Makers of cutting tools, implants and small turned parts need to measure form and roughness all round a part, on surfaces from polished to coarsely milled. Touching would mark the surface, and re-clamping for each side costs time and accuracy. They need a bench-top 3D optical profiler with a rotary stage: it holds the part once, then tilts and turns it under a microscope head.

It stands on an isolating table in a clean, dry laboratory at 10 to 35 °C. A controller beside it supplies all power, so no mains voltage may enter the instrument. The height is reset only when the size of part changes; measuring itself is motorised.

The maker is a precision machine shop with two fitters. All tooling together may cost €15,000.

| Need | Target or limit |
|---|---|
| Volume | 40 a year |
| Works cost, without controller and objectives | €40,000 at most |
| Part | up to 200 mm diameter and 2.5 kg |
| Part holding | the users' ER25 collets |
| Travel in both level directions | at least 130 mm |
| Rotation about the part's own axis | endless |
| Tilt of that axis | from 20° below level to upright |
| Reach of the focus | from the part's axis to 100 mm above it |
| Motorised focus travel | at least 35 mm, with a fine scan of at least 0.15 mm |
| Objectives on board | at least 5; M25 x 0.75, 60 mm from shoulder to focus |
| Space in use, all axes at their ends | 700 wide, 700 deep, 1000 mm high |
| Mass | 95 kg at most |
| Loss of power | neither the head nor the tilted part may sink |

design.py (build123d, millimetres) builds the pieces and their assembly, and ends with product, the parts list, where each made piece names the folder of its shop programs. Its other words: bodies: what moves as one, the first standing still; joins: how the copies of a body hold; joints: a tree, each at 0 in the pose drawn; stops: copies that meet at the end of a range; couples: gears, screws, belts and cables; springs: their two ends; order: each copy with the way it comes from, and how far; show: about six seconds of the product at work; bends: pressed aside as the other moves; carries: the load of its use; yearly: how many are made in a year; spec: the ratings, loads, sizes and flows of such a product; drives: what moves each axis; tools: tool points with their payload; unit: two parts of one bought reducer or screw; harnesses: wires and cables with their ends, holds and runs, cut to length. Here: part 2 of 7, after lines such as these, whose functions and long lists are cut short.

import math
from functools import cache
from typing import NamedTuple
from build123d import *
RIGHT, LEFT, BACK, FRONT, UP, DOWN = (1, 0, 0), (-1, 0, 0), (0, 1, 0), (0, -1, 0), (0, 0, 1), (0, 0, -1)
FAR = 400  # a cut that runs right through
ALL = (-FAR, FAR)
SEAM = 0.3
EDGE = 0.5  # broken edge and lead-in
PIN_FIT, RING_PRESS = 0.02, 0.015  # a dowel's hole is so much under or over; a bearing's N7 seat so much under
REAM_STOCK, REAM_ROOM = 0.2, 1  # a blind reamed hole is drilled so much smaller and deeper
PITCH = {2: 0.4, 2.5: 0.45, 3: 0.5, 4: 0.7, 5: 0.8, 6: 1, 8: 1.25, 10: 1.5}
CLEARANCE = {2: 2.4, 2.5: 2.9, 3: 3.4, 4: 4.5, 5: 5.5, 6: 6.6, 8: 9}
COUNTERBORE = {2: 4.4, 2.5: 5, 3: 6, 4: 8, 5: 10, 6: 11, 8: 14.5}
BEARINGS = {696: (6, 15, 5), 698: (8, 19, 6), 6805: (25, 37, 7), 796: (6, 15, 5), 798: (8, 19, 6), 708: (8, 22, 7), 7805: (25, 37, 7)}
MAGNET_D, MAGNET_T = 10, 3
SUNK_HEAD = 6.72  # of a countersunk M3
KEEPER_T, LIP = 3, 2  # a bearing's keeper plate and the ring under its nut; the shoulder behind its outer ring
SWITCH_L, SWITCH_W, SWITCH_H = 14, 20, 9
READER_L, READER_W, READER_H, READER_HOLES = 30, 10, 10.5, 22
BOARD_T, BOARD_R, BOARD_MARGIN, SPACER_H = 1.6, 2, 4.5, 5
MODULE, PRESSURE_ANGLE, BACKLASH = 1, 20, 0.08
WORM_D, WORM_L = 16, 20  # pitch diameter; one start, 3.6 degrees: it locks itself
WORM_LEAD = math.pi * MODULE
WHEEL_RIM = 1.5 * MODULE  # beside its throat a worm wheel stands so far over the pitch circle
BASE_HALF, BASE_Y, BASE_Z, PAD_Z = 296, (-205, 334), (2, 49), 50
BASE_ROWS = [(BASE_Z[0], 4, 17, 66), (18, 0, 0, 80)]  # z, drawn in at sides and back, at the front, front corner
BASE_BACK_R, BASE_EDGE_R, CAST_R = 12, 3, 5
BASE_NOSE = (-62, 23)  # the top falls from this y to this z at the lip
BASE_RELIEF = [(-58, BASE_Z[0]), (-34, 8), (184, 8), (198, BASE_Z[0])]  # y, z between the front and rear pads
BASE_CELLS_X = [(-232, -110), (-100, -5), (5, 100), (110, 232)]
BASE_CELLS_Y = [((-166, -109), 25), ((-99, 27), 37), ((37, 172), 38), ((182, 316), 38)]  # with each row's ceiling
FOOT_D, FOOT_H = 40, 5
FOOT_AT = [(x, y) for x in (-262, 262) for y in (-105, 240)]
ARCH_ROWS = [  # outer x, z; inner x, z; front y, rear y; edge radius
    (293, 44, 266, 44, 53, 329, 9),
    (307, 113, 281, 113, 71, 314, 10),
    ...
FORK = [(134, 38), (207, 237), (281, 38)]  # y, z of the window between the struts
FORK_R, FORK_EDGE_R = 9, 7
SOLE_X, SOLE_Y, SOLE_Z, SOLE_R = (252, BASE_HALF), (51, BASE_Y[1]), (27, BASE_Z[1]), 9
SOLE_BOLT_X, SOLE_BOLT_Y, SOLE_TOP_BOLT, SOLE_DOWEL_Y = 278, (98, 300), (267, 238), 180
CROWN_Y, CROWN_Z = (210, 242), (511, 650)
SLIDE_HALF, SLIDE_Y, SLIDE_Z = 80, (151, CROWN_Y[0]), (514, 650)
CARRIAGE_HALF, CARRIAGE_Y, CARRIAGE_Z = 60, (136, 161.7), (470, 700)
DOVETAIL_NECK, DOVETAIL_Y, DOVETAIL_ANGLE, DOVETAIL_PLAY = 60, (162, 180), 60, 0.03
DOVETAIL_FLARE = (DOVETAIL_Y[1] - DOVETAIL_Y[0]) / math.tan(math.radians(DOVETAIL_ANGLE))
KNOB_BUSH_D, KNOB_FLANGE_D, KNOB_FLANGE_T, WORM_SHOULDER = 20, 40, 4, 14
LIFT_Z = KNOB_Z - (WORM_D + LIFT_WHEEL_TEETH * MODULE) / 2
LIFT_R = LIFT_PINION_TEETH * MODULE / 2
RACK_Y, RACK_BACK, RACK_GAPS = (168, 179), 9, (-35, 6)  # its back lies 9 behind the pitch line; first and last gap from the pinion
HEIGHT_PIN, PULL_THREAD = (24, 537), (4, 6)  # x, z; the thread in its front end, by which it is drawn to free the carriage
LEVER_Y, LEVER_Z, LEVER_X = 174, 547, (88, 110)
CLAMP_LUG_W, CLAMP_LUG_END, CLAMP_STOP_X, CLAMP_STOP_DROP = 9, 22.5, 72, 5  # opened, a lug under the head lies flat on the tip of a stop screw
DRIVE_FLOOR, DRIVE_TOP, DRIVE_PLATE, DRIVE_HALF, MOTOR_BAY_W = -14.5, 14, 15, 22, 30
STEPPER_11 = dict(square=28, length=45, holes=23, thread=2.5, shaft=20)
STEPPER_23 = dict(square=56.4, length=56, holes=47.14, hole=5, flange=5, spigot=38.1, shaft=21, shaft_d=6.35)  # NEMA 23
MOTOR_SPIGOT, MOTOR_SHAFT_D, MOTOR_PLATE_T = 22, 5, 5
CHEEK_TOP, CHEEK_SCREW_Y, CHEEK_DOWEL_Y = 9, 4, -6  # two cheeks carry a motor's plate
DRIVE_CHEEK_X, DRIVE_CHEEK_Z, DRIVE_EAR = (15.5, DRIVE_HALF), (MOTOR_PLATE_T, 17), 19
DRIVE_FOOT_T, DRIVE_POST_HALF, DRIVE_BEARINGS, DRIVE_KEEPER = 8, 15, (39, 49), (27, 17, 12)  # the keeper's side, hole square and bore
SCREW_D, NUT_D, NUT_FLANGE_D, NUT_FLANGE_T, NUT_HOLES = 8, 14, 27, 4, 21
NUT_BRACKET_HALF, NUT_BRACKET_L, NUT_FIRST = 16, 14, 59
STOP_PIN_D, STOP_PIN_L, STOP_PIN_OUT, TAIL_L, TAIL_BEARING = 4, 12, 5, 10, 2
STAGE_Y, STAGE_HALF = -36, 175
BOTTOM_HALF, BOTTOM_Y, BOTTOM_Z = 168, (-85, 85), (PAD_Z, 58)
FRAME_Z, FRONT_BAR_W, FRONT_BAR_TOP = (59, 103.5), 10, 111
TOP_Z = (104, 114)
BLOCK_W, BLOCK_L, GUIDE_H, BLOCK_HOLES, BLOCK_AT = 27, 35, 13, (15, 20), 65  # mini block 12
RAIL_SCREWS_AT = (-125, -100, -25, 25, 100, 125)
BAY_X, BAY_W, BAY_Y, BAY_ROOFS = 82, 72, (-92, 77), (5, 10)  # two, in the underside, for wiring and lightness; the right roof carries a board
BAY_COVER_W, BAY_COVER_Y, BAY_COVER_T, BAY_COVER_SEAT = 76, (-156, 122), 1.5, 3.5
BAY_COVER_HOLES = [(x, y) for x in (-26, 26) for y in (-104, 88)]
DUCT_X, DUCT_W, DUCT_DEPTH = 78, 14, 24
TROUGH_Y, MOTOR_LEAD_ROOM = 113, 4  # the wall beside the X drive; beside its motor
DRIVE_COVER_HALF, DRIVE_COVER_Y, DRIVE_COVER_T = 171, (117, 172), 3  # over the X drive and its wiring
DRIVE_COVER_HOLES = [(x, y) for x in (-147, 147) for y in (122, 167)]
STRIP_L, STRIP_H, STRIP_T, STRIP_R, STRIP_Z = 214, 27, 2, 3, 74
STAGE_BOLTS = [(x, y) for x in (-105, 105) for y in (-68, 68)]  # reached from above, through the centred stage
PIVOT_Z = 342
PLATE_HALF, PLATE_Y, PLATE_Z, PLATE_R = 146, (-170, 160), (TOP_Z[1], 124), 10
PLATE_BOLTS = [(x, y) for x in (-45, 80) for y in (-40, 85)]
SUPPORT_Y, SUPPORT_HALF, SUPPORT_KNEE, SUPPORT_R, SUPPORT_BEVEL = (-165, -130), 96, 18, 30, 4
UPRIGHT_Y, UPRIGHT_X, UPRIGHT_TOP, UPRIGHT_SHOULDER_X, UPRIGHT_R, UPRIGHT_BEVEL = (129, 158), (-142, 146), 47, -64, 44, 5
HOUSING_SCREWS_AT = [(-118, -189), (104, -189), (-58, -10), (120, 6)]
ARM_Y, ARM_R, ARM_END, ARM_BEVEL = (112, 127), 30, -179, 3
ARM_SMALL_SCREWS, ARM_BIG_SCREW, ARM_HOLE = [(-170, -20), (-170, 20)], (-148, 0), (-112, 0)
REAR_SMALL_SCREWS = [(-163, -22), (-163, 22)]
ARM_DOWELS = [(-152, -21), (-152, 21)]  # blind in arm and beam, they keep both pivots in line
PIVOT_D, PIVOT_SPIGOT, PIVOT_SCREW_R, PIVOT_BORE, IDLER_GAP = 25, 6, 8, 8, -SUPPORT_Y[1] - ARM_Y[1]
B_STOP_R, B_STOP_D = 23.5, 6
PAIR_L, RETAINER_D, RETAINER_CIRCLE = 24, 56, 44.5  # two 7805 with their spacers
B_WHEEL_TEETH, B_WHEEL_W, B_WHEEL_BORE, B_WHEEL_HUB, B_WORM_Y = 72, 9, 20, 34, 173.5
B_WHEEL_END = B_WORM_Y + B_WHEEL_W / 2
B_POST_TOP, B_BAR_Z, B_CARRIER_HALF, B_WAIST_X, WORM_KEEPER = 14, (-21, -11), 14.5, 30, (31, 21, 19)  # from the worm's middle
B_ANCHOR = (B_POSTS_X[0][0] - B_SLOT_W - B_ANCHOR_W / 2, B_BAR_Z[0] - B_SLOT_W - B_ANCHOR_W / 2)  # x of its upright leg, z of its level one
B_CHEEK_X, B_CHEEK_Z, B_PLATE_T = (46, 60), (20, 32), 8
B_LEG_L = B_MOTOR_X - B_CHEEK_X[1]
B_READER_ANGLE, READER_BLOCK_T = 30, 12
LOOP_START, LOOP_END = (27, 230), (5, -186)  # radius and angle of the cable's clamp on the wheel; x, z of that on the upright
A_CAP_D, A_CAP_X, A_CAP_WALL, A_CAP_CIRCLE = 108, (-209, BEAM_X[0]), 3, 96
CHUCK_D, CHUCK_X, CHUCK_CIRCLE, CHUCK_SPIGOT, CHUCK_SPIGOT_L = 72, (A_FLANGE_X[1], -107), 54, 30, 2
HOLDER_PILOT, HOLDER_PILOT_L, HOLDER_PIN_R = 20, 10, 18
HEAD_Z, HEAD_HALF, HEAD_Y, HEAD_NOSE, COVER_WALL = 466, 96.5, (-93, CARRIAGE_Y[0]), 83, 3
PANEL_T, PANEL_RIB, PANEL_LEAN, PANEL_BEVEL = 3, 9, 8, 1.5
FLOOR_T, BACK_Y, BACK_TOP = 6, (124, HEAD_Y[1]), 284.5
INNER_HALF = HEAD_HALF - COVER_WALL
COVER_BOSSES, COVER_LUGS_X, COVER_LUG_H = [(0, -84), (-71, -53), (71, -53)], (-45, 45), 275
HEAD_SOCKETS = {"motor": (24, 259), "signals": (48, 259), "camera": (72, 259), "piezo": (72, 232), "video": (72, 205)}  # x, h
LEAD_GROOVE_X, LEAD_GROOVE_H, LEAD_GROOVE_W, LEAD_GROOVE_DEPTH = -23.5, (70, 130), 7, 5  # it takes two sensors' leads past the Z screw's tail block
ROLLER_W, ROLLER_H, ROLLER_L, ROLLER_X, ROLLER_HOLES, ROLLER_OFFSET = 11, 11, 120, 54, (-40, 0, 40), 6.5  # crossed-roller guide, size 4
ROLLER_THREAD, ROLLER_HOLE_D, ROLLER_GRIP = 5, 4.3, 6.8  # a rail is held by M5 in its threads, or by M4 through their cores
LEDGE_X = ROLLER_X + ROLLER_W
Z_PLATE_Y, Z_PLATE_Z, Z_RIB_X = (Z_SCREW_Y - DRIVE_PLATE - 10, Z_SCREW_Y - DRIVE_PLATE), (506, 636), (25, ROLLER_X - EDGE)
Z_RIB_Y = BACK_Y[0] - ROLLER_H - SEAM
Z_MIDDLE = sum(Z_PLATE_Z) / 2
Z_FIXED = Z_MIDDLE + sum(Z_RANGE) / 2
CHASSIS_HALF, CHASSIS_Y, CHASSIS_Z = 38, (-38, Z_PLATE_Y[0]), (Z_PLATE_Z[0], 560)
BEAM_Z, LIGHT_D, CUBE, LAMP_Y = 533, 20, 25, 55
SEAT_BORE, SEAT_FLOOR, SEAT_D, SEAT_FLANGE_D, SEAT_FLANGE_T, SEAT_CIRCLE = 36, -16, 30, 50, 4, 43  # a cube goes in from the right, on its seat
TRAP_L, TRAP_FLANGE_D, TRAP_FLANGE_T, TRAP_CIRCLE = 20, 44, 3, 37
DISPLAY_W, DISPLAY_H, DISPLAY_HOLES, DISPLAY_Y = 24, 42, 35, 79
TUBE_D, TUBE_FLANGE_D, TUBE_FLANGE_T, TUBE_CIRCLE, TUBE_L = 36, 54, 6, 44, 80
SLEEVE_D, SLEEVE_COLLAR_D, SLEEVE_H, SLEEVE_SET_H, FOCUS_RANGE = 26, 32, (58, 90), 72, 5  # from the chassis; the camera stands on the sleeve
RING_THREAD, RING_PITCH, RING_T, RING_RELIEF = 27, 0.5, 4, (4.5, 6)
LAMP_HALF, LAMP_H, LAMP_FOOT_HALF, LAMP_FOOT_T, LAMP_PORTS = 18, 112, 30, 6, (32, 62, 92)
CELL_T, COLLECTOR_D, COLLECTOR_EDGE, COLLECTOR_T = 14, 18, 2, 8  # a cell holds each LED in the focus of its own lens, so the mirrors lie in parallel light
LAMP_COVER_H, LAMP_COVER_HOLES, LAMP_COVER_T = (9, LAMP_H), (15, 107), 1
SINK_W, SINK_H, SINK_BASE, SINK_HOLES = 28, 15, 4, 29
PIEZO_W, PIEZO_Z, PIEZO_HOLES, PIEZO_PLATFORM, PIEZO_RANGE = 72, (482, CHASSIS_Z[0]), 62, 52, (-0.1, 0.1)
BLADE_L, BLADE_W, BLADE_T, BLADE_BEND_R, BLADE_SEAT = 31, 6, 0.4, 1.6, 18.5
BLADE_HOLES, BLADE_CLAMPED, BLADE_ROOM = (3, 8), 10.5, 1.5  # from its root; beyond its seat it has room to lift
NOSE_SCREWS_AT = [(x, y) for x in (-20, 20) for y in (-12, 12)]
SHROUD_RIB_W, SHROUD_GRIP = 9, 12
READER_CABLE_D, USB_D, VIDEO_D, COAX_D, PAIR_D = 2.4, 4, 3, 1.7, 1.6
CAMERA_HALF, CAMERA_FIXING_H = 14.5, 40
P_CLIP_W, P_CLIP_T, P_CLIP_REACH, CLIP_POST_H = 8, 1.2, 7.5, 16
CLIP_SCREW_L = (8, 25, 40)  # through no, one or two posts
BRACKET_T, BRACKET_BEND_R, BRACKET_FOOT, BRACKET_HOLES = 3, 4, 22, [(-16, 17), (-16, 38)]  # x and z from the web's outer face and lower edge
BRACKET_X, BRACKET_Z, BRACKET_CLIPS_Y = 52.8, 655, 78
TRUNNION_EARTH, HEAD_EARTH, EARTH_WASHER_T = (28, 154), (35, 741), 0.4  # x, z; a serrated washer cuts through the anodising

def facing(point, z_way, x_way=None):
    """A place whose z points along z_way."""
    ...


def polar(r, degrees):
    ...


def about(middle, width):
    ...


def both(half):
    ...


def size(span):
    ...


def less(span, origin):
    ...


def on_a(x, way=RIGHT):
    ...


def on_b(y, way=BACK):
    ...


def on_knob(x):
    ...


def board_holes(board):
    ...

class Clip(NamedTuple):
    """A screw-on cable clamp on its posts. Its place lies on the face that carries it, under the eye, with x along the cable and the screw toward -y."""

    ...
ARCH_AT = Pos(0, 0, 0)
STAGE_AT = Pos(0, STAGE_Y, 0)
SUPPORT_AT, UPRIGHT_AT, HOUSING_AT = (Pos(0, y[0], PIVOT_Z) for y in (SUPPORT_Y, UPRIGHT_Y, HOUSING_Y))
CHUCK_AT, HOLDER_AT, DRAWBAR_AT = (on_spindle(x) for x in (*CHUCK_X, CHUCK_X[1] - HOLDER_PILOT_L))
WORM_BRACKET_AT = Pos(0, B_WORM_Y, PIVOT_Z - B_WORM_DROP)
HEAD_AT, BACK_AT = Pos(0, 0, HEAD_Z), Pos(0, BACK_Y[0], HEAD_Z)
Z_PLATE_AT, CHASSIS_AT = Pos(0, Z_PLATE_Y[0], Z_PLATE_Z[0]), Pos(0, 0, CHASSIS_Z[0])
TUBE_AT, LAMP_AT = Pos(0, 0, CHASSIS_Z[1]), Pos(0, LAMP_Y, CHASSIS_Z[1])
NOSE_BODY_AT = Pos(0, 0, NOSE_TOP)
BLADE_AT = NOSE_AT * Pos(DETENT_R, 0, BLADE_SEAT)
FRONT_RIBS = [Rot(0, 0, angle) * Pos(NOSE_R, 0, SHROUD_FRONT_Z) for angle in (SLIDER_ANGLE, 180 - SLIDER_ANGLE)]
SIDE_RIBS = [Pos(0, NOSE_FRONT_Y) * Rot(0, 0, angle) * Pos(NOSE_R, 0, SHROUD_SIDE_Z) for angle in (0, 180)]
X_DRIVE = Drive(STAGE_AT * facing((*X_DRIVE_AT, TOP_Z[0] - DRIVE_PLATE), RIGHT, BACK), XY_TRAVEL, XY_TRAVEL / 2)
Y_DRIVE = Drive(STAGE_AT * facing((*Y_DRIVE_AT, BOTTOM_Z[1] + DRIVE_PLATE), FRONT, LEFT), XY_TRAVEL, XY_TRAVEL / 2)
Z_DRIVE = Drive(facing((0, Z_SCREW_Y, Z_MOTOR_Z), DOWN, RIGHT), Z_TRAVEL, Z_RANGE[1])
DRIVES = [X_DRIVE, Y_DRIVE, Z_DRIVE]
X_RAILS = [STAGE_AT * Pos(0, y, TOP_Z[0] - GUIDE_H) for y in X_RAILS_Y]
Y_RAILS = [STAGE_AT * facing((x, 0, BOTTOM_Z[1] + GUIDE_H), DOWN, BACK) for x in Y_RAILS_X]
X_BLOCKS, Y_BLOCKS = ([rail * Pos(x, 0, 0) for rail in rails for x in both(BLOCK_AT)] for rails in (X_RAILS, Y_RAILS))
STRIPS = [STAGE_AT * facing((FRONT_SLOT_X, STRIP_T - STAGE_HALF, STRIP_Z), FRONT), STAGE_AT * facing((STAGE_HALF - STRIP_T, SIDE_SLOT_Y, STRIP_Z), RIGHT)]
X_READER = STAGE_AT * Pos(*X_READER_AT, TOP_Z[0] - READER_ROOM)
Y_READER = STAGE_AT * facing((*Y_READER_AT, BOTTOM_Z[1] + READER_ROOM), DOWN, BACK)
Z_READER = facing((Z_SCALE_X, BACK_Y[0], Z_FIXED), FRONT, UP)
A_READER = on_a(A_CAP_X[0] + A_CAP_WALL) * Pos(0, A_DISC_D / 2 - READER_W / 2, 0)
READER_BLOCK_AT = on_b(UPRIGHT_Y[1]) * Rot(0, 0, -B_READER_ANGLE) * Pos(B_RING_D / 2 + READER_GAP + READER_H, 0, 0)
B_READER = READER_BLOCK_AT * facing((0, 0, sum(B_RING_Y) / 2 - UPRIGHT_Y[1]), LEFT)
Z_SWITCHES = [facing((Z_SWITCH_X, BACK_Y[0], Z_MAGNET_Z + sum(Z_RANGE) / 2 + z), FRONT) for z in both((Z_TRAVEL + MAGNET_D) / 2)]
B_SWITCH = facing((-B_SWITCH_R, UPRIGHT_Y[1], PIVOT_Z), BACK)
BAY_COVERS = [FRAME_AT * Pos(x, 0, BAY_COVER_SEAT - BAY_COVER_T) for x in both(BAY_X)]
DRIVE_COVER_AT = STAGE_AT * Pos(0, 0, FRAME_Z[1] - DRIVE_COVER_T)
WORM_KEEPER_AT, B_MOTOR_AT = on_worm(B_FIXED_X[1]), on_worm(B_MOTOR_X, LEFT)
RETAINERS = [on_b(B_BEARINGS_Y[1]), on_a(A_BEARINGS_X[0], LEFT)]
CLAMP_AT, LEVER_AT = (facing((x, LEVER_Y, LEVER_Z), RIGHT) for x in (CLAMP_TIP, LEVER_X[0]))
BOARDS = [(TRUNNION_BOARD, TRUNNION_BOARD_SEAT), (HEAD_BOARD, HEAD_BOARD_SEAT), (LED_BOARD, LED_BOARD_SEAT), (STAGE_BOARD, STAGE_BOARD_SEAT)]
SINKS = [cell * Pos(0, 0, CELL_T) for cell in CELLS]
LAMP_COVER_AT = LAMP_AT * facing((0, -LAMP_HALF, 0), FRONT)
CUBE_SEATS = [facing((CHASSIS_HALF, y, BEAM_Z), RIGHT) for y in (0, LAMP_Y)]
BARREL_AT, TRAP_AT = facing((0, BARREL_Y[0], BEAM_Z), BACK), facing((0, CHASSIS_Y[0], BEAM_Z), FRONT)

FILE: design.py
CAMERA_AT = TUBE_AT * Pos(0, 0, SLEEVE_H[1])
SLEEVE_SETS = [TUBE_AT * Rot(0, 0, angle) * facing((SLEEVE_D / 2 + 8, 0, SLEEVE_SET_H), RIGHT) for angle in (0, -90)]
ROLLER_SETS = [facing((LEDGE_X + 8, BACK_Y[0] - ROLLER_H / 2, Z_FIXED + z), RIGHT) for z in ROLLER_HOLES]
LENSES = [BARREL_AT * Pos(0, 0, RING_T), TUBE_AT * Pos(0, 0, RING_T), LAMP_AT * Pos(0, 0, 2)]
DISPLAY_AT = facing((0, DISPLAY_Y, BEAM_Z), BACK)
BRACKET_AT = Pos(BRACKET_X, BACK_Y[0], BRACKET_Z)
EARTH_STUDS = {"trunnion earth": facing((TRUNNION_EARTH[0], UPRIGHT_Y[1], TRUNNION_EARTH[1]), BACK), "head earth": facing((HEAD_EARTH[0], BACK_Y[0], HEAD_EARTH[1]), FRONT, DOWN)}
CLIPS = {  # at both ends of each loop that moves, and where the head's signals pass the Z motor
    "wheel": Clip(on_b(B_WHEEL_END) * Rot(0, 0, -LOOP_START[1]) * Pos(LOOP_START[0], 0, 0)),
    "upright": Clip(facing((LOOP_END[0], UPRIGHT_Y[1], PIVOT_Z + LOOP_END[1]), BACK)),
    "signals": Clip(facing((26, BACK_Y[0], 734), FRONT, LEFT), 5, 2),
    "link fixed": Clip(facing((-78, BACK_Y[0], 637), FRONT, UP)),
    "link": Clip(facing((-48, Z_PLATE_Y[0], 622), FRONT, UP)),
    **{f"{name} fixed": Clip(facing((BRACKET_X, BRACKET_CLIPS_Y, HEAD_Z + HEAD_SOCKETS[name][1]), RIGHT), d) for name, d in (("camera", USB_D), ("piezo", 4), ("video", VIDEO_D))},
    "camera": Clip(CAMERA_AT * facing((0, -CAMERA_HALF, CAMERA_FIXING_H + P_CLIP_REACH), FRONT), USB_D),
    "piezo": Clip(facing((CHASSIS_HALF, -37.5, 552), RIGHT, UP), posts=0),
    "video": Clip(facing((CHASSIS_HALF, LAMP_Y / 2, 561), RIGHT), VIDEO_D),
}
TROUGH_WALL, TROUGH_FLOOR, DUCT_ROOF = STAGE_Y + TROUGH_Y, TOP_Z[0] - DRIVE_PLATE + DRIVE_FLOOR, FRAME_Z[0] + DUCT_DEPTH
LEFT_ROOF, RIGHT_ROOF = (FRAME_Z[1] - roof for roof in BAY_ROOFS)
TIE_MOUNTS = {  # for the leads that lie still, by the piece that they are stuck to; x runs along the lead
    "Stage frame-1": {
        **{name: facing((x, TROUGH_WALL + 9, TROUGH_FLOOR), UP) for name, x in (("trough left", -40), ("trough right", 40), ("trough signals", 104))},
        **{name: facing((x, TROUGH_WALL, 86), BACK) for name, x in (("x motor", -102), ("x plug", -58), ("x left", -24), ("x right", 24), ("y plug", 58), ("motors", 104))},
        "left duct": facing((-DUCT_X, -175, DUCT_ROOF), DOWN, BACK),
        "left bay front": facing((-DUCT_X, -86, LEFT_ROOF), DOWN, BACK),
        "left bay rear": facing((-DUCT_X, 0, LEFT_ROOF), DOWN, BACK),
        "right duct": facing((DUCT_X, -138, DUCT_ROOF), DOWN, BACK),
        "bay signals": facing((86, 5, RIGHT_ROOF), DOWN, BACK),
        "x limits": facing((58, -5, RIGHT_ROOF), DOWN, BACK),
        "y limits": facing((BAY_X + BAY_W / 2, -44, 74), LEFT),
    },
    "Motor cap-1": {"cap": facing((A_CAP_X[0] + A_CAP_WALL, 33, PIVOT_Z + 9), RIGHT, (0, 1, -4))},
    "Upright-1": {
        "b reader": facing((-24, UPRIGHT_Y[1], 373), BACK, (5, 0, 1)),
        "b sensors": facing((-70, UPRIGHT_Y[1], 300), BACK, UP),
        "b sensors low": facing((-68, UPRIGHT_Y[1], 262), BACK, UP),
        "a plug": facing((66, UPRIGHT_Y[1], 162), BACK),
        "b plug": facing((128, UPRIGHT_Y[1], 232), BACK, DOWN),
    },
    "Back plate-1": {
        "z reader": facing((-12, BACK_Y[0], 530), FRONT, (5, 0, -6)),
        "z sensors low": facing((LEAD_GROOVE_X - 1, BACK_Y[0], 614), FRONT, UP),
        "z sensors": facing((LEAD_GROOVE_X - 1, BACK_Y[0], 636), FRONT, UP),
        "z plug": facing((33, BACK_Y[0], 708.5), FRONT),
    },
    "Z carriage-1": {"video": facing((30, Z_PLATE_Y[0], 571), FRONT)},
    "Optical chassis-1": {
        "nose motor low": facing((-CHASSIS_HALF, -22, 518), LEFT, (0, 1, 1)),
        "nose motor": facing((-CHASSIS_HALF, 10, 550), LEFT, (0, 1, 1)),
        "index": facing((-CHASSIS_HALF, 19, 524), LEFT, (0, 1, 4)),
    },
    "Camera-1": {"trigger": CAMERA_AT * facing((-CAMERA_HALF, 5, 28), LEFT, UP)},
    "Lamp cover-1": {f"led {k}": LAMP_COVER_AT * Pos(0, h + 3, LAMP_COVER_T) for k, h in enumerate(LAMP_PORTS, 1)},
}
TIES = {name: place for mounts in TIE_MOUNTS.values() for name, place in mounts.items()}


# ======== Screws and dowels
class Screws(NamedTuple):
    """The screws of one joint. Each seat lies under a head, with the shank toward its -z; grip is what they pass through."""

    d: float
    length: float
    grip: float
    seats: list
    kind: str = "Screw"

    @property
    def piece(self):
        return f"{self.kind} M{self.d}x{self.length}"


class Dowels(NamedTuple):
    """The pins of one joint. Each seat lies on the face that they are pressed into, by the length `held`."""

    d: float
    length: float
    held: float
    seats: list
    kind: str = "Dowel"

    @property
    def piece(self):
        return f"{self.kind} {self.d}x{self.length}"


def seats_at(way, points, frames):
    return [frame * facing(point, way) for frame in frames or [Location()] for point in points]


def screws(d, length, grip, way, points, *frames, kind="Screw"):
    """Screws that go in from the side `way`, at points in each of the frames."""
    return Screws(d, length, grip, seats_at(way, points, frames), kind)


def dowels(d, length, held, way, points, *frames, kind="Dowel"):
    return Dowels(d, length, held, seats_at(way, points, frames), kind)


def circle_of(d, count, z, start=45):
    return [(*polar(d / 2, start + 360 / count * k), z) for k in range(count)]


def square_of(side, z):
    return [(x, y, z) for x in both(side / 2) for y in both(side / 2)]


def drive_screws(name, drive, plate):
    return {
        f"{name} motor": screws(2.5, 8, MOTOR_PLATE_T, UP, square_of(STEPPER_11["holes"], MOTOR_PLATE_T), drive.place),
        f"{name} cheeks": screws(3, 12, MOTOR_PLATE_T, DOWN, [(x, CHEEK_SCREW_Y, 0) for x in both(DRIVE_EAR)], drive.place),
        f"{name} keeper": screws(3, 8, KEEPER_T, DOWN, square_of(DRIVE_KEEPER[1], -KEEPER_T), drive.at(DRIVE_BEARINGS[0]), kind="Sunk screw"),
        f"{name} bracket": screws(3, 16, DRIVE_FOOT_T, BACK, [(x, DRIVE_FLOOR + DRIVE_FOOT_T, z) for x in both(DRIVE_EAR) for z in (22, 45)], drive.place),
        f"{name} tail": screws(3, 16, DRIVE_FOOT_T, BACK, [(x, DRIVE_FLOOR + DRIVE_FOOT_T, TAIL_L / 2) for x in both(DRIVE_HALF - 6)], drive.at(drive.tail)),
        f"{name} nut": screws(3, 10, NUT_FLANGE_T, DOWN, [(x, 0, -NUT_FLANGE_T) for x in both(NUT_HOLES / 2)], drive.at(drive.nut)),
        f"{name} plate": screws(4, 10, plate, BACK, [(x, DRIVE_PLATE + plate, NUT_BRACKET_L / 2) for x in both(NUT_HOLES / 2)], drive.at(drive.nut)),
    }


def reader_screws(reader):
    return screws(2.5, 12, 7.5, UP, [(x, 0, 7.5) for x in both(READER_HOLES / 2)], reader)


def switch_screws(*switches):
    return screws(2.5, 12, 6, UP, [(0, y, 6) for y in both(SWITCH_W / 2 - 4)], *switches)


def board_screws(board, seat):
    return screws(3, 12, SPACER_H + BOARD_T, UP, [(*at, SPACER_H + BOARD_T) for at in board_holes(board)], seat)


def clip_screw(clip):
    grip = clip.posts * CLIP_POST_H + 2 * P_CLIP_T
    return screws(3, CLIP_SCREW_L[clip.posts], grip, UP, [(0, 0, grip)], clip.level(0))


def block_screws(blocks):
    return screws(3, 8, 4.7, UP, [(x, y, GUIDE_H + 4.7) for x in both(BLOCK_HOLES[0] / 2) for y in both(BLOCK_HOLES[1] / 2)], *blocks)


def arm_screws(name, way, small):
    side = way[1]
    return {
        f"{name} arm small": screws(4, 20, 10, way, [(x, side * (ARM_Y[0] + 10), PIVOT_Z + z) for x, z in small]),
        f"{name} arm big": screws(6, 20, 8, way, [(ARM_BIG_SCREW[0], side * (ARM_Y[0] + 8), PIVOT_Z)]),
        f"{name} pivot": screws(4, 12, 4.5, (0, -side, 0), [(0, side * (ARM_Y[1] - PIVOT_SPIGOT - 4.5), PIVOT_Z + z) for z in both(PIVOT_SCREW_R)]),
    }


RIB_MIDDLE = INNER_HALF - PANEL_RIB / 2
SCREWS = {
    "soles": screws(8, 25, 9, DOWN, [(x, y, SOLE_Z[0] - 9) for x in both(SOLE_BOLT_X) for y in SOLE_BOLT_Y]),
    "soles top": screws(8, 25, 14, UP, [(x, SOLE_TOP_BOLT[1], SOLE_Z[0] + 14) for x in both(SOLE_TOP_BOLT[0])]),
    "slide": screws(8, 60, 45, FRONT, [(x, SLIDE_Y[1] - 45, z) for x in both(SLIDE_HALF - 10) for z in (SLIDE_Z[0] + 14, SLIDE_Z[1] - 14)]),
    "rack": screws(3, 25, 18, FRONT, [(-LIFT_R - 5, RACK_Y[0] - 18, LIFT_Z + z) for z in (-100, -45, 14)]),
    "clamp stop": screws(4, 25, 12, BACK, [(CLAMP_STOP_X, LEVER_Y + CLAMP_LUG_W / 2 + 25, LEVER_Z - CLAMP_STOP_DROP)]),
    "knob bush": screws(3, 10, KNOB_FLANGE_T, UP, circle_of(30, 2, KNOB_FLANGE_T, -45), on_knob(SLIDE_HALF)),
    "head": screws(6, 25, 16, BACK, [(x, CARRIAGE_Y[0] + 16, z) for x in both(CARRIAGE_HALF - 10) for z in (CARRIAGE_Z[0] + 12, CARRIAGE_Z[1] - 14)]),
    **drive_screws("x", X_DRIVE, 4),
    **drive_screws("y", Y_DRIVE, 3.7),
    **drive_screws("z", Z_DRIVE, 4),
    "x rails": screws(3, 10, 3.5, UP, [(x, 0, 3.5) for x in RAIL_SCREWS_AT], *X_RAILS),
    "y rails": screws(3, 10, 3.5, UP, [(x, 0, 3.5) for x in RAIL_SCREWS_AT], *Y_RAILS),
    "x blocks": block_screws(X_BLOCKS),
    "y blocks": block_screws(Y_BLOCKS),
    **{f"{axis} reader": reader_screws(reader) for axis, reader in zip("xyzb", (X_READER, Y_READER, Z_READER, B_READER))},
    "a reader": reader_screws(A_READER)._replace(length=10),
    "stage": screws(5, 12, 2.7, UP, [(*at, PAD_Z + 2.7) for at in STAGE_BOLTS], STAGE_AT),
    "trunnion": screws(5, 12, 4.5, UP, [(*at, PLATE_Z[0] + 4.5) for at in PLATE_BOLTS]),
    "support": screws(6, 16, 3.7, DOWN, [(x, sum(SUPPORT_Y) / 2, PLATE_Z[1] - 3.7) for x in (-70, 0, 70)]),
    "upright": screws(6, 16, 3.7, DOWN, [(x, sum(UPRIGHT_Y) / 2, PLATE_Z[1] - 3.7) for x in (-120, -40, 40, 120)]),
    **arm_screws("front", FRONT, ARM_SMALL_SCREWS),
    **arm_screws("rear", BACK, REAR_SMALL_SCREWS),
    "chuck": screws(5, 20, 14, UP, circle_of(CHUCK_CIRCLE, 4, 14), CHUCK_AT),
    "a cap": screws(3, 12, 6, DOWN, circle_of(A_CAP_CIRCLE, 4, -6), on_a(A_CAP_X[1])),
    "worm bracket": screws(4, 25, 17, BACK, [(x, UPRIGHT_Y[1] - B_WORM_Y + 17, z) for x, z in ((B_ANCHOR[0], 6), (B_ANCHOR[0], -15), B_ANCHOR, (4, B_ANCHOR[1]))], WORM_BRACKET_AT),
    "reader block": screws(3, 12, 7, UP, [(READER_BLOCK_T / 2, y, 7) for y in both(5)], READER_BLOCK_AT),
    **{f"{name} clip": clip_screw(clip) for name, clip in CLIPS.items()},
    "cable bracket": screws(3, 10, BRACKET_T, FRONT, [(x, -BRACKET_T, z) for x, z in BRACKET_HOLES], BRACKET_AT),
    **{name: screws(3, 8, EARTH_WASHER_T, UP, [(0, 0, EARTH_WASHER_T)], stud) for name, stud in EARTH_STUDS.items()},
    "worm keeper": screws(3, 8, KEEPER_T, UP, square_of(WORM_KEEPER[1], KEEPER_T), WORM_KEEPER_AT, kind="Sunk screw"),
    **{f"{axis} retainer": screws(3, 8, KEEPER_T, UP, circle_of(RETAINER_CIRCLE, 4, KEEPER_T), place, kind="Sunk screw") for axis, place in zip("ba", RETAINERS)},
    "drive cover": screws(3, 8, DRIVE_COVER_T, UP, [(*at, DRIVE_COVER_T) for at in DRIVE_COVER_HOLES], DRIVE_COVER_AT, kind="Sunk screw"),
    "bay covers": screws(3, 8, BAY_COVER_T, DOWN, [(*at, 0) for at in BAY_COVER_HOLES], *BAY_COVERS, kind="Button screw"),
    **{f"strip {k}": screws(3, 8, STRIP_T, UP, [(x, y, STRIP_T) for x in both(STRIP_L / 2 - 4) for y in both(STRIP_H / 2 - 5)], strip, kind="Button screw") for k, strip in enumerate(STRIPS, 1)},
    "b motor": screws(4, 12, STEPPER_23["flange"], DOWN, square_of(STEPPER_23["holes"], -STEPPER_23["flange"]), B_MOTOR_AT),
    "b cheeks": screws(4, 25, 17, DOWN, [(x, CHEEK_SCREW_Y, B_LEG_L - 17) for x in both(sum(B_CHEEK_Z) / 2)], B_MOTOR_AT),
    "housing": screws(4, 12, 4, BACK, [(x, 4, z) for x, z in HOUSING_SCREWS_AT], HOUSING_AT),
    "b switch": switch_screws(B_SWITCH),
    "z switches": switch_screws(*Z_SWITCHES),
    **{name: board_screws(*board) for name, board in zip(("trunnion board", "head board", "led board", "stage board"), BOARDS)},
    "floor": screws(4, 12, FLOOR_T - 4, DOWN, [(x, sum(BACK_Y) / 2 - 1, 4) for x in (-70, -25, 25, 70)], HEAD_AT),
    "panels below": screws(3, 8, FLOOR_T - 3.2, DOWN, [(x, y, 3.2) for x in both(RIB_MIDDLE) for y in (0, 70)], HEAD_AT),
    "panels behind": screws(3, 12, 7, BACK, [(x, BACK_Y[0] + 7, h) for x in both(RIB_MIDDLE) for h in (60, 220)], HEAD_AT),
    "cover below": screws(3, 8, FLOOR_T - 3.2, DOWN, [(*at, 3.2) for at in COVER_BOSSES], HEAD_AT),
    "cover behind": screws(3, 12, 7, BACK, [(x, BACK_Y[0] + 7, COVER_LUG_H) for x in COVER_LUGS_X], HEAD_AT),
    "fixed rollers": screws(4, 12, ROLLER_GRIP, FRONT, [(x, BACK_Y[0] - ROLLER_GRIP, Z_FIXED + z) for x in both(ROLLER_X + ROLLER_OFFSET) for z in ROLLER_HOLES]),
    "moving rollers": screws(ROLLER_THREAD, 30, 23, FRONT, [(x, Z_RIB_Y - 23, Z_MIDDLE + z) for x in both(ROLLER_X - ROLLER_OFFSET) for z in ROLLER_HOLES]),
    "chassis": screws(4, 12, 5, BACK, [(x, CHASSIS_Y[1] + 5, z) for x in both(20) for z in about(BEAM_Z, 38)]),
    "display": screws(2.5, 6, 2, UP, [(0, y, 2) for y in both(DISPLAY_HOLES / 2)], DISPLAY_AT),
    "cube seats": screws(3, 10, SEAT_FLANGE_T, UP, circle_of(SEAT_CIRCLE, 3, SEAT_FLANGE_T, 90), *CUBE_SEATS),
    "trap": screws(3, 8, TRAP_FLANGE_T, UP, circle_of(TRAP_CIRCLE, 2, TRAP_FLANGE_T, 90), TRAP_AT),
    "tube": screws(3, 12, TUBE_FLANGE_T, UP, circle_of(TUBE_CIRCLE, 4, TUBE_FLANGE_T), TUBE_AT),
    "lamp": screws(3, 12, LAMP_FOOT_T, UP, [(x, y, LAMP_FOOT_T) for x in both(LAMP_FOOT_HALF - 5) for y in both(12)], LAMP_AT),
    "lamp cover": screws(3, 8, LAMP_COVER_T, UP, [(0, h, LAMP_COVER_T) for h in LAMP_COVER_HOLES], LAMP_COVER_AT, kind="Button screw"),
    "sinks": screws(3, 25, SINK_BASE + CELL_T, UP, [(x, 0, SINK_BASE) for x in both(SINK_HOLES / 2)], *SINKS),
    "piezo": screws(4, 25, 18, DOWN, square_of(PIEZO_HOLES, -18), CHASSIS_AT),
    "nosepiece": screws(4, 16, 10, DOWN, [(*at, -10) for at in NOSE_SCREWS_AT], NOSE_BODY_AT),
    "blade": screws(2, 4, BLADE_T, DOWN, [(0, y - BLADE_L, -BLADE_T) for y in BLADE_HOLES], BLADE_AT),
    "shroud front": screws(3, 20, SHROUD_GRIP, RIGHT, [(SHROUD_GRIP, 0, 0)], *FRONT_RIBS),
    "shroud sides": screws(3, 20, SHROUD_GRIP, RIGHT, [(SHROUD_GRIP, 0, 0)], *SIDE_RIBS),
}

DOWELS = {
    "soles": dowels(6, 20, 10, UP, [(x, SOLE_DOWEL_Y, SOLE_Z[0]) for x in both(SOLE_BOLT_X)]),
    "slide": dowels(6, 20, 10, FRONT, [(x, SLIDE_Y[1], SLIDE_Z[0] + 52) for x in both(SLIDE_HALF - 10)]),
    "height stop": dowels(6, 20, 16, BACK, [(HEIGHT_PIN[0], DOVETAIL_Y[1], HEIGHT_PIN[1])], kind="Pull dowel"),
    "lever": dowels(3, 10, 10, RIGHT, [(5, 0, 4)], LEVER_AT),
    "head": dowels(6, 12, 6, FRONT, [(x, CARRIAGE_Y[0], CARRIAGE_Z[0] + 106) for x in both(CARRIAGE_HALF - 10)]),
    "stage": dowels(6, 12, 6, UP, [(x, 0, PAD_Z) for x in both(STAGE_BOLTS[-1][0])], STAGE_AT),
    "trunnion": dowels(6, 12, 6, UP, [(x, 20, PLATE_Z[0]) for x in both(110)]),
    "support": dowels(6, 12, 6, DOWN, [(x, sum(SUPPORT_Y) / 2, PLATE_Z[1]) for x in both(50)]),
    "upright": dowels(6, 12, 6, DOWN, [(x, sum(UPRIGHT_Y) / 2, PLATE_Z[1]) for x in both(100)]),
    **{f"{name} arm": dowels(6, 16, 9, way, [(x, way[1] * ARM_Y[0], PIVOT_Z + z) for x, z in ARM_DOWELS]) for name, way in (("front", FRONT), ("rear", BACK))},
    **{f"{axis} stops": dowels(STOP_PIN_D, STOP_PIN_L, STOP_PIN_L - STOP_PIN_OUT, BACK, drive.stops, drive.place) for axis, drive in zip("xyz", DRIVES)},
    **{f"{axis} cheeks": dowels(3, 10, 6, DOWN, [(x, CHEEK_DOWEL_Y, MOTOR_PLATE_T) for x in both(DRIVE_EAR)], drive.place) for axis, drive in zip("xyz", DRIVES)},
    "b cheeks": dowels(4, 12, 6, DOWN, [(x, CHEEK_DOWEL_Y, B_LEG_L) for x in both(sum(B_CHEEK_Z) / 2)], B_MOTOR_AT),
    "b stop": dowels(B_STOP_D, 16, 10, UP, [(B_STOP_R, 0, 0)], on_b(ARM_Y[1])),
    "b shaft": dowels(4, 12, 6, UP, [(*polar(PIVOT_SCREW_R, angle), -PIVOT_SPIGOT) for angle in both(30)], on_b(ARM_Y[1])),
    "holder": dowels(4, 12, 8, UP, [(HOLDER_PIN_R, 0, 0)], HOLDER_AT),
}
BRACKET_SCREWS = [f"{name} fixed clip" for name in ("camera", "piezo", "video")]
INSERTS = [seat * Pos(0, 0, -SCREWS[name].grip) for name in ("cover below", "cover behind") for seat in SCREWS[name].seats]


def seats_of(piece):
    return [seat for joint in SCREWS.values() if joint.piece == piece for seat in joint.seats]


# ======== Features. Sketches across X are drawn in (y, z), across Y in (x, z), across Z in (x, y).
CUT, KEEP = Mode.SUBTRACT, Mode.INTERSECT
ON_END = (Align.CENTER, Align.CENTER, Align.MIN)


def across(axis, at):
    return {"X": Plane.YZ.offset(at), "Y": Plane.XZ.offset(-at), "Z": Plane.XY.offset(at)}[axis]


def pad(sketch, axis, span, mode=Mode.ADD, place=Location()):
    """Extrudes a sketch along an axis."""
    way = (Rot(*place.orientation) * Pos({"X": RIGHT, "Y": BACK, "Z": UP}[axis])).position
    extrude(place * (across(axis, min(span)) * sketch), abs(size(span)), dir=way, mode=mode)


def outline(*corners):
    """A polygon; a third number rounds that corner."""
    with BuildSketch() as sketch:
        with BuildLine():
            Polyline([corner[:2] for corner in corners], close=True)
        make_face()
        for u, v, *radius in corners:
            if any(radius):
                fillet(sketch.vertices().sort_by_distance((u, v, 0))[0], radius[0])
    return sketch.sketch


def oblong(u, v, r=0):
    return outline((u[0], v[0], r), (u[1], v[0], r), (u[1], v[1], r), (u[0], v[1], r))


def discs(d, *places):
    with BuildSketch() as sketch, Locations(*places or [(0, 0)]):
        Circle(d / 2)
    return sketch.sketch


def slot(start, end, width):
    with BuildSketch() as sketch:
        SlotCenterPoint((Vector(start) + Vector(end)) / 2, end, width)
    return sketch.sketch


def hexagon(flats):
    with BuildSketch() as sketch:
        RegularPolygon(flats / 2, 6, major_radius=False)
    return sketch.sketch


def block(x, y, z, r=0, axis="Z", mode=Mode.ADD, place=Location()):
    """A box between three spans, with the edges along the axis rounded."""
    u, v, span = {"X": (y, z, x), "Y": (x, z, y), "Z": (x, y, z)}[axis]
    pad(oblong(u, v, r), axis, span, mode, place)


def pocket(x, y, z, r=0, axis="Z", place=Location()):
    block(x, y, z, r, axis, CUT, place)


def boss(d, axis, span, *places, place=Location()):
    pad(discs(d, *places), axis, span, place=place)


def bore(d, axis, span, *places, place=Location()):
    pad(discs(d, *places), axis, span, CUT, place)


def turn(*profile, mode=Mode.ADD):
    """Revolves (diameter, z) points about Z; the profile is closed along the axis."""
    points = [(0, profile[0][1]), *[(d / 2, *rest) for d, *rest in profile], (0, profile[-1][1])]
    revolve(Plane.XZ * outline(*points), Axis.Z, mode=mode)


def shaft(start, *steps, edge=EDGE, blend=()):
    """A stepped round along Z with chamfered ends; each step is (diameter, z of its end). The corners in `blend` are rounded."""
    begins = [start + edge, *[z for _, z in steps[:-1]]]
    ends = [*begins[1:], steps[-1][1] - edge]
    flanks = [(d, z, EDGE * ((d, z) in blend)) for (d, _), span in zip(steps, zip(begins, ends)) for z in span]
    turn((steps[0][0] - 2 * edge, start), *flanks, (steps[-1][0] - 2 * edge, steps[-1][1]))


def round_groove(d, span):
    """A groove about Z, with a half-round floor on the diameter d."""
    with BuildSketch(Plane.XZ, mode=Mode.PRIVATE) as section:
        SlotCenterPoint((d, sum(span) / 2), ((d + size(span)) / 2, sum(span) / 2), size(span))
    revolve(section.sketch, Axis.Z, mode=CUT)


def holes(d, span, places, piece=Location()):
    """Round holes along the z of each place, in the piece that lies at `piece`."""
    with Locations([piece.inverse() * place * Pos(0, 0, span[0]) for place in places]):
        Cylinder(d / 2, size(span), align=ON_END, mode=CUT)


def clear_for(piece, *names, sink=0):
    """Clearance holes for these screws, counterbored over `sink` above the seat."""
    for joint in (SCREWS[name] for name in names):
        holes(CLEARANCE[joint.d], (-joint.grip - 0.2, 0), joint.seats, piece)
        if sink:
            holes(COUNTERBORE[joint.d], (0, sink), joint.seats, piece)


def tap(piece, joint, through=0):
    """Tapped two pitches past the tip and drilled two more, or right through a wall of that thickness."""
    pitch = PITCH[joint.d]
    end = joint.grip + through if through else joint.length + 2 * pitch
    holes(joint.d, (-end, -joint.grip), joint.seats, piece)
    if not through:
        holes(joint.d - pitch, (-end - 2 * pitch, -end), joint.seats, piece)


def tap_for(piece, *names, through=0):
    for name in names:
        tap(piece, SCREWS[name], through)


def sink_for(piece, name):
    """Clearance holes with countersinks for ISO 10642 heads."""
    joint = SCREWS[name]
    with Locations([piece.inverse() * seat for seat in joint.seats]):
        CounterSinkHole(CLEARANCE[joint.d] / 2, SUNK_HEAD / 2, joint.grip, 90)


def reamed(d, depth, places, piece, through=0, room=REAM_ROOM):
    """Reamed holes toward the -z of each place, or right through a wall of that thickness."""
    holes(d, (-(through or depth), 0), places, piece)
    if room and not through:
        holes(round(d) - REAM_STOCK, (-depth - room, -depth), places, piece)


def press_for(piece, *names, **how):
    for pins in (DOWELS[name] for name in names):
        reamed(pins.d - PIN_FIT, pins.held, pins.seats, piece, **how)


def slip_for(piece, *names, **how):
    for pins in (DOWELS[name] for name in names):
        reamed(pins.d + PIN_FIT, pins.length - pins.held + EDGE, [seat * Rot(180, 0, 0) for seat in pins.seats], piece, **how)


def punched_out(piece, name):
    """Press fits with a wider hole behind them, through which the pins are driven out."""
    pins = DOWELS[name]
    press_for(piece, name, through=pins.held)
    holes(pins.d + EDGE, (-FAR, -pins.held), pins.seats, piece)


def led_in_bore(d, depth, mouth, piece=Location()):
    """A bore with a lead-in, toward the -z of its mouth."""
    holes(d, (-depth, 0), [mouth], piece)
    with Locations(piece.inverse() * mouth * Pos(0, 0, -EDGE)):
        Cone(d / 2, d / 2 + EDGE, EDGE, align=ON_END, mode=CUT)


def tight_seat(number):
    return BEARINGS[number][1] - RING_PRESS


def key_shape(width, length, *_):
    return slot((0, (width - length) / 2), (0, (length - width) / 2), width)


def seat_magnets(piece, *places):
    holes(MAGNET_D + 0.1, (0, MAGNET_T), places, piece)


def gear(teeth):
    """An involute gear's outline, with a tooth on +x."""
    pitch_r, angle = teeth * MODULE / 2, math.radians(PRESSURE_ANGLE)
    base_r, root_r, tip_r = pitch_r * math.cos(angle), pitch_r - 1.25 * MODULE, pitch_r + MODULE

    def half_tooth(r):
        roll = math.acos(min(base_r / r, 1))
        return math.degrees((math.pi * MODULE / 2 - BACKLASH) / (2 * pitch_r) + math.tan(angle) - angle - math.tan(roll) + roll)

    radii = max(base_r, root_r), pitch_r, tip_r
    edges = []
    for k in range(teeth):
        middle, step = 360 / teeth * k, 360 / teeth
        rising, falling = ([polar(r, middle + side * half_tooth(r)) for r in (root_r, *radii)] for side in (-1, 1))
        for flank in (rising, falling):
            edges.append(Edge.make_three_point_arc(*flank[1:]))
            if base_r > root_r:
                edges.append(Edge.make_line(*flank[:2]))
        edges += [Edge.make_line(rising[-1], falling[-1]), Edge.make_line(falling[0], polar(root_r, middle + step - half_tooth(root_r)))]
    return Face(Wire(edges))


def wheel_flank(teeth, z, side, height):
    """The point of a wheel's gap, in the plane z, that the worm's flank generates at that height over the pitch line."""
    pitch_r, slope, rise = teeth * MODULE / 2, math.tan(math.radians(PRESSURE_ANGLE)), WORM_LEAD / math.tau
    reach = WORM_D / 2 - height
    r = math.hypot(reach, z)
    flank = rise * math.asin(z / r) + side * (WORM_LEAD / 4 + BACKLASH / 2 - (r - WORM_D / 2) * slope)
    contact = -height / (rise * z / r ** 2 + side * slope * reach / r)  # there the flank's normal runs through the pitch line
    return Vector(pitch_r + height, contact, z).rotate(Axis.Z, math.degrees((flank - contact) / pitch_r))


def wheel_gap_section(teeth, z):
    deepest = WORM_D / 2 - math.sqrt((WORM_D / 2 + MODULE) ** 2 - z ** 2)
    left, right = ([wheel_flank(teeth, z, side, height) for height in (deepest, (deepest + WHEEL_RIM) / 2, WHEEL_RIM)] for side in (-1, 1))
    root = (left[0] + right[0]) / 2 + 0.37 * (right[0] - left[0]).rotate(Axis.Z, 90)  # fully rounded
    return Wire([Edge.make_three_point_arc(*left[::-1]), Edge.make_three_point_arc(left[0], root, right[0]), Edge.make_three_point_arc(*right), Edge.make_line(right[-1], left[-1])])


def wheel_rim(teeth, width):
    """A worm wheel's blank about z = 0, with the throat that wraps round the worm."""
    with BuildPart() as rim:
        boss(teeth * MODULE + 2 * WHEEL_RIM, "Z", both(width / 2))
        Torus((teeth * MODULE + WORM_D) / 2, WORM_D / 2 - MODULE, mode=CUT)
    return rim.part


def cut_wheel(teeth, width):
    """Gaps that are the right-hand worm's envelope, so that the teeth bear along a line. A tooth stands on +x."""
    gap = Solid.make_loft([wheel_gap_section(teeth, k * (width + EDGE) / 4) for k in range(-2, 3)])
    with PolarLocations(0, teeth, 180 / teeth):
        add(gap, mode=CUT)


@cache
def worm_groove(backlash):
    """One turn of the worm's right-hand groove, which passes +x at z = 0."""
    slope = math.tan(math.radians(PRESSURE_ANGLE))
    flank = [(WORM_D / 2 + rise, WORM_LEAD / 4 + backlash / 2 + rise * slope) for rise in (-1.25 * MODULE, 1.25 * MODULE)]
    section = Plane.XZ * Face(Wire.make_polygon([*flank, *[(r, -z) for r, z in flank[::-1]]]))
    return Solid.sweep(section, Edge.make_helix(WORM_LEAD, WORM_LEAD, WORM_D / 2), is_frenet=True)


def cut_worm(backlash=BACKLASH):
    turns = math.ceil(WORM_L / 2 / WORM_LEAD + 0.4)
    for k in range(-turns, turns):
        add(Pos(0, 0, k * WORM_LEAD) * worm_groove(backlash), mode=CUT)


# ======== Stand
def base_plan(side, front, corner):
    x, y = both(BASE_HALF - side), (BASE_Y[0] + front, BASE_Y[1] - side)
    return outline((x[0], y[0], corner), (x[1], y[0], corner), (x[1], y[1], BASE_BACK_R), (x[0], y[1], BASE_BACK_R))


def base_cell(x, y, ceiling):
    """The room between four ribs; it keeps clear of a stage bolt, which leaves a boss at that crossing."""
    corners = [(x[0], y[0]), (x[1], y[0]), (x[1], y[1]), (x[0], y[1])]
    at_bolt = [any(math.dist(corner, (u, v + STAGE_Y)) < 15 for u, v in STAGE_BOLTS) for corner in corners]
    with BuildPart() as cell:
        pad(outline(*[(*corner, 20 if bolt else 12) for corner, bolt in zip(corners, at_bolt)]), "Z", (-FAR, ceiling))
        fillet(cell.edges().group_by(Axis.Z)[-1], CAST_R)
    return cell.part


def base_casting(stock=0):
    with BuildPart() as base:
        loft([Plane.XY.offset(z) * base_plan(*row) for z, *row in BASE_ROWS], ruled=True)
        pad(base_plan(*BASE_ROWS[-1][1:]), "Z", (BASE_ROWS[-1][0], BASE_Z[1]))
        with BuildSketch(Plane.YZ):  # the nose falls away toward the user
            with BuildLine():
                fall = TangentArc((BASE_NOSE[0], BASE_Z[1]), (BASE_Y[0] - 4, BASE_NOSE[1]), tangent=(-1, 0))
                Polyline(fall @ 1, (BASE_Y[0] - 4, 2 * BASE_Z[1]), (BASE_NOSE[0], 2 * BASE_Z[1]), fall @ 0)
            make_face()
        extrude(amount=FAR, both=True, mode=CUT)
        rim = [edge for edge in base.edges() if edge.bounding_box().min.Z > BASE_NOSE[1] and abs(edge.center().Y - BASE_NOSE[0]) > 1]
        fillet(rim, BASE_EDGE_R)
        block(both(BOTTOM_HALF), less(BOTTOM_Y, -STAGE_Y), (PAD_Z - 10, PAD_Z + stock), 4)  # pad for the stage
        if stock:  # the underside is faced, so that only the feet touch the bench
            pad(base_plan(*BASE_ROWS[0][1:]), "Z", (BASE_Z[0] - stock, BASE_Z[0]))
        pad(outline(*BASE_RELIEF, (BASE_RELIEF[-1][0], -FAR), (BASE_RELIEF[0][0], -FAR)), "X", ALL, CUT)
        for side in (-1, 1):
            pocket((side * (SOLE_X[0] + stock), side * FAR), (SOLE_Y[0] + stock, FAR), (SOLE_Z[0] + stock, FAR), SOLE_R)
        for x in BASE_CELLS_X:
            for y, ceiling in BASE_CELLS_Y:
                add(base_cell(x, y, ceiling), mode=CUT)
    return base.part


def make_base():
    with BuildPart() as base:
        add(base_casting())
        bore(FOOT_D + 1, "Z", (0, FOOT_H), *FOOT_AT)
        clear_for(Location(), "soles", sink=BASE_Z[1])
        tap_for(Location(), "soles top", "stage")
        press_for(Location(), "soles", "stage", room=0)
    return base.part


def arch_section(side, outer_x, outer_z, inner_x, inner_z, front, rear, radius):
    outer, inner = Vector(side * outer_x, 0, outer_z), Vector(side * inner_x, 0, inner_z)
    outward = outer - inner
    return Plane(inner, x_dir=outward, z_dir=outward.cross(Vector(BACK))) * oblong((0, outward.length), (front, rear), radius)


def arch_casting(stock=0):
    with BuildPart() as arch:
        loft([*[arch_section(1, *row) for row in ARCH_ROWS], *[arch_section(-1, *row) for row in ARCH_ROWS[-2::-1]]])
        window = outline(FORK[0], (*FORK[1], FORK_R), FORK[2])
        pad(window, "X", ALL, CUT)
        rims = [edge for edge in arch.edges() if all(window.wire().distance_to((p.Y, p.Z, 0)) < 0.01 for p in (edge @ 0, edge @ 0.5, edge @ 1)) and abs((edge % 0.5).X) < 0.5]
        fillet(rims, FORK_EDGE_R)
        with BuildPart(mode=Mode.PRIVATE) as sole:
            x, y = (SOLE_X[0] + SEAM - stock, SOLE_X[1]), (SOLE_Y[0] + SEAM - stock, SOLE_Y[1])
            pad(outline((x[0], y[0], SOLE_R), (x[1], y[0]), (x[1], y[1], BASE_BACK_R), (x[0], y[1])), "Z", (SOLE_Z[0] - stock, SOLE_Z[1]))
        add([sole.part, sole.part.mirror(Plane.YZ)])
        block(both(SLIDE_HALF), (CROWN_Y[0] - stock, CROWN_Y[1]), CROWN_Z, 3, "Y")
        holes(COUNTERBORE[8] + 1.5, (0, 10), SCREWS["soles top"].seats)  # cast, as the leg overhangs it
    return arch.part


def make_arch():
    with BuildPart() as arch:
        add(arch_casting())
        tap_for(ARCH_AT, "soles", "slide")
        clear_for(ARCH_AT, "soles top")
        slip_for(ARCH_AT, "soles", room=0)
        press_for(ARCH_AT, "slide", room=0)
    return arch.part


# ======== Height slide, drawn from the dovetail's neck at the block's underside
def dovetail(left, right, depth=size(DOVETAIL_Y)):
    flare = DOVETAIL_FLARE * depth / size(DOVETAIL_Y)
    return outline((left, 0), (right, 0), (right + math.copysign(flare, right), depth), (left - flare, depth))
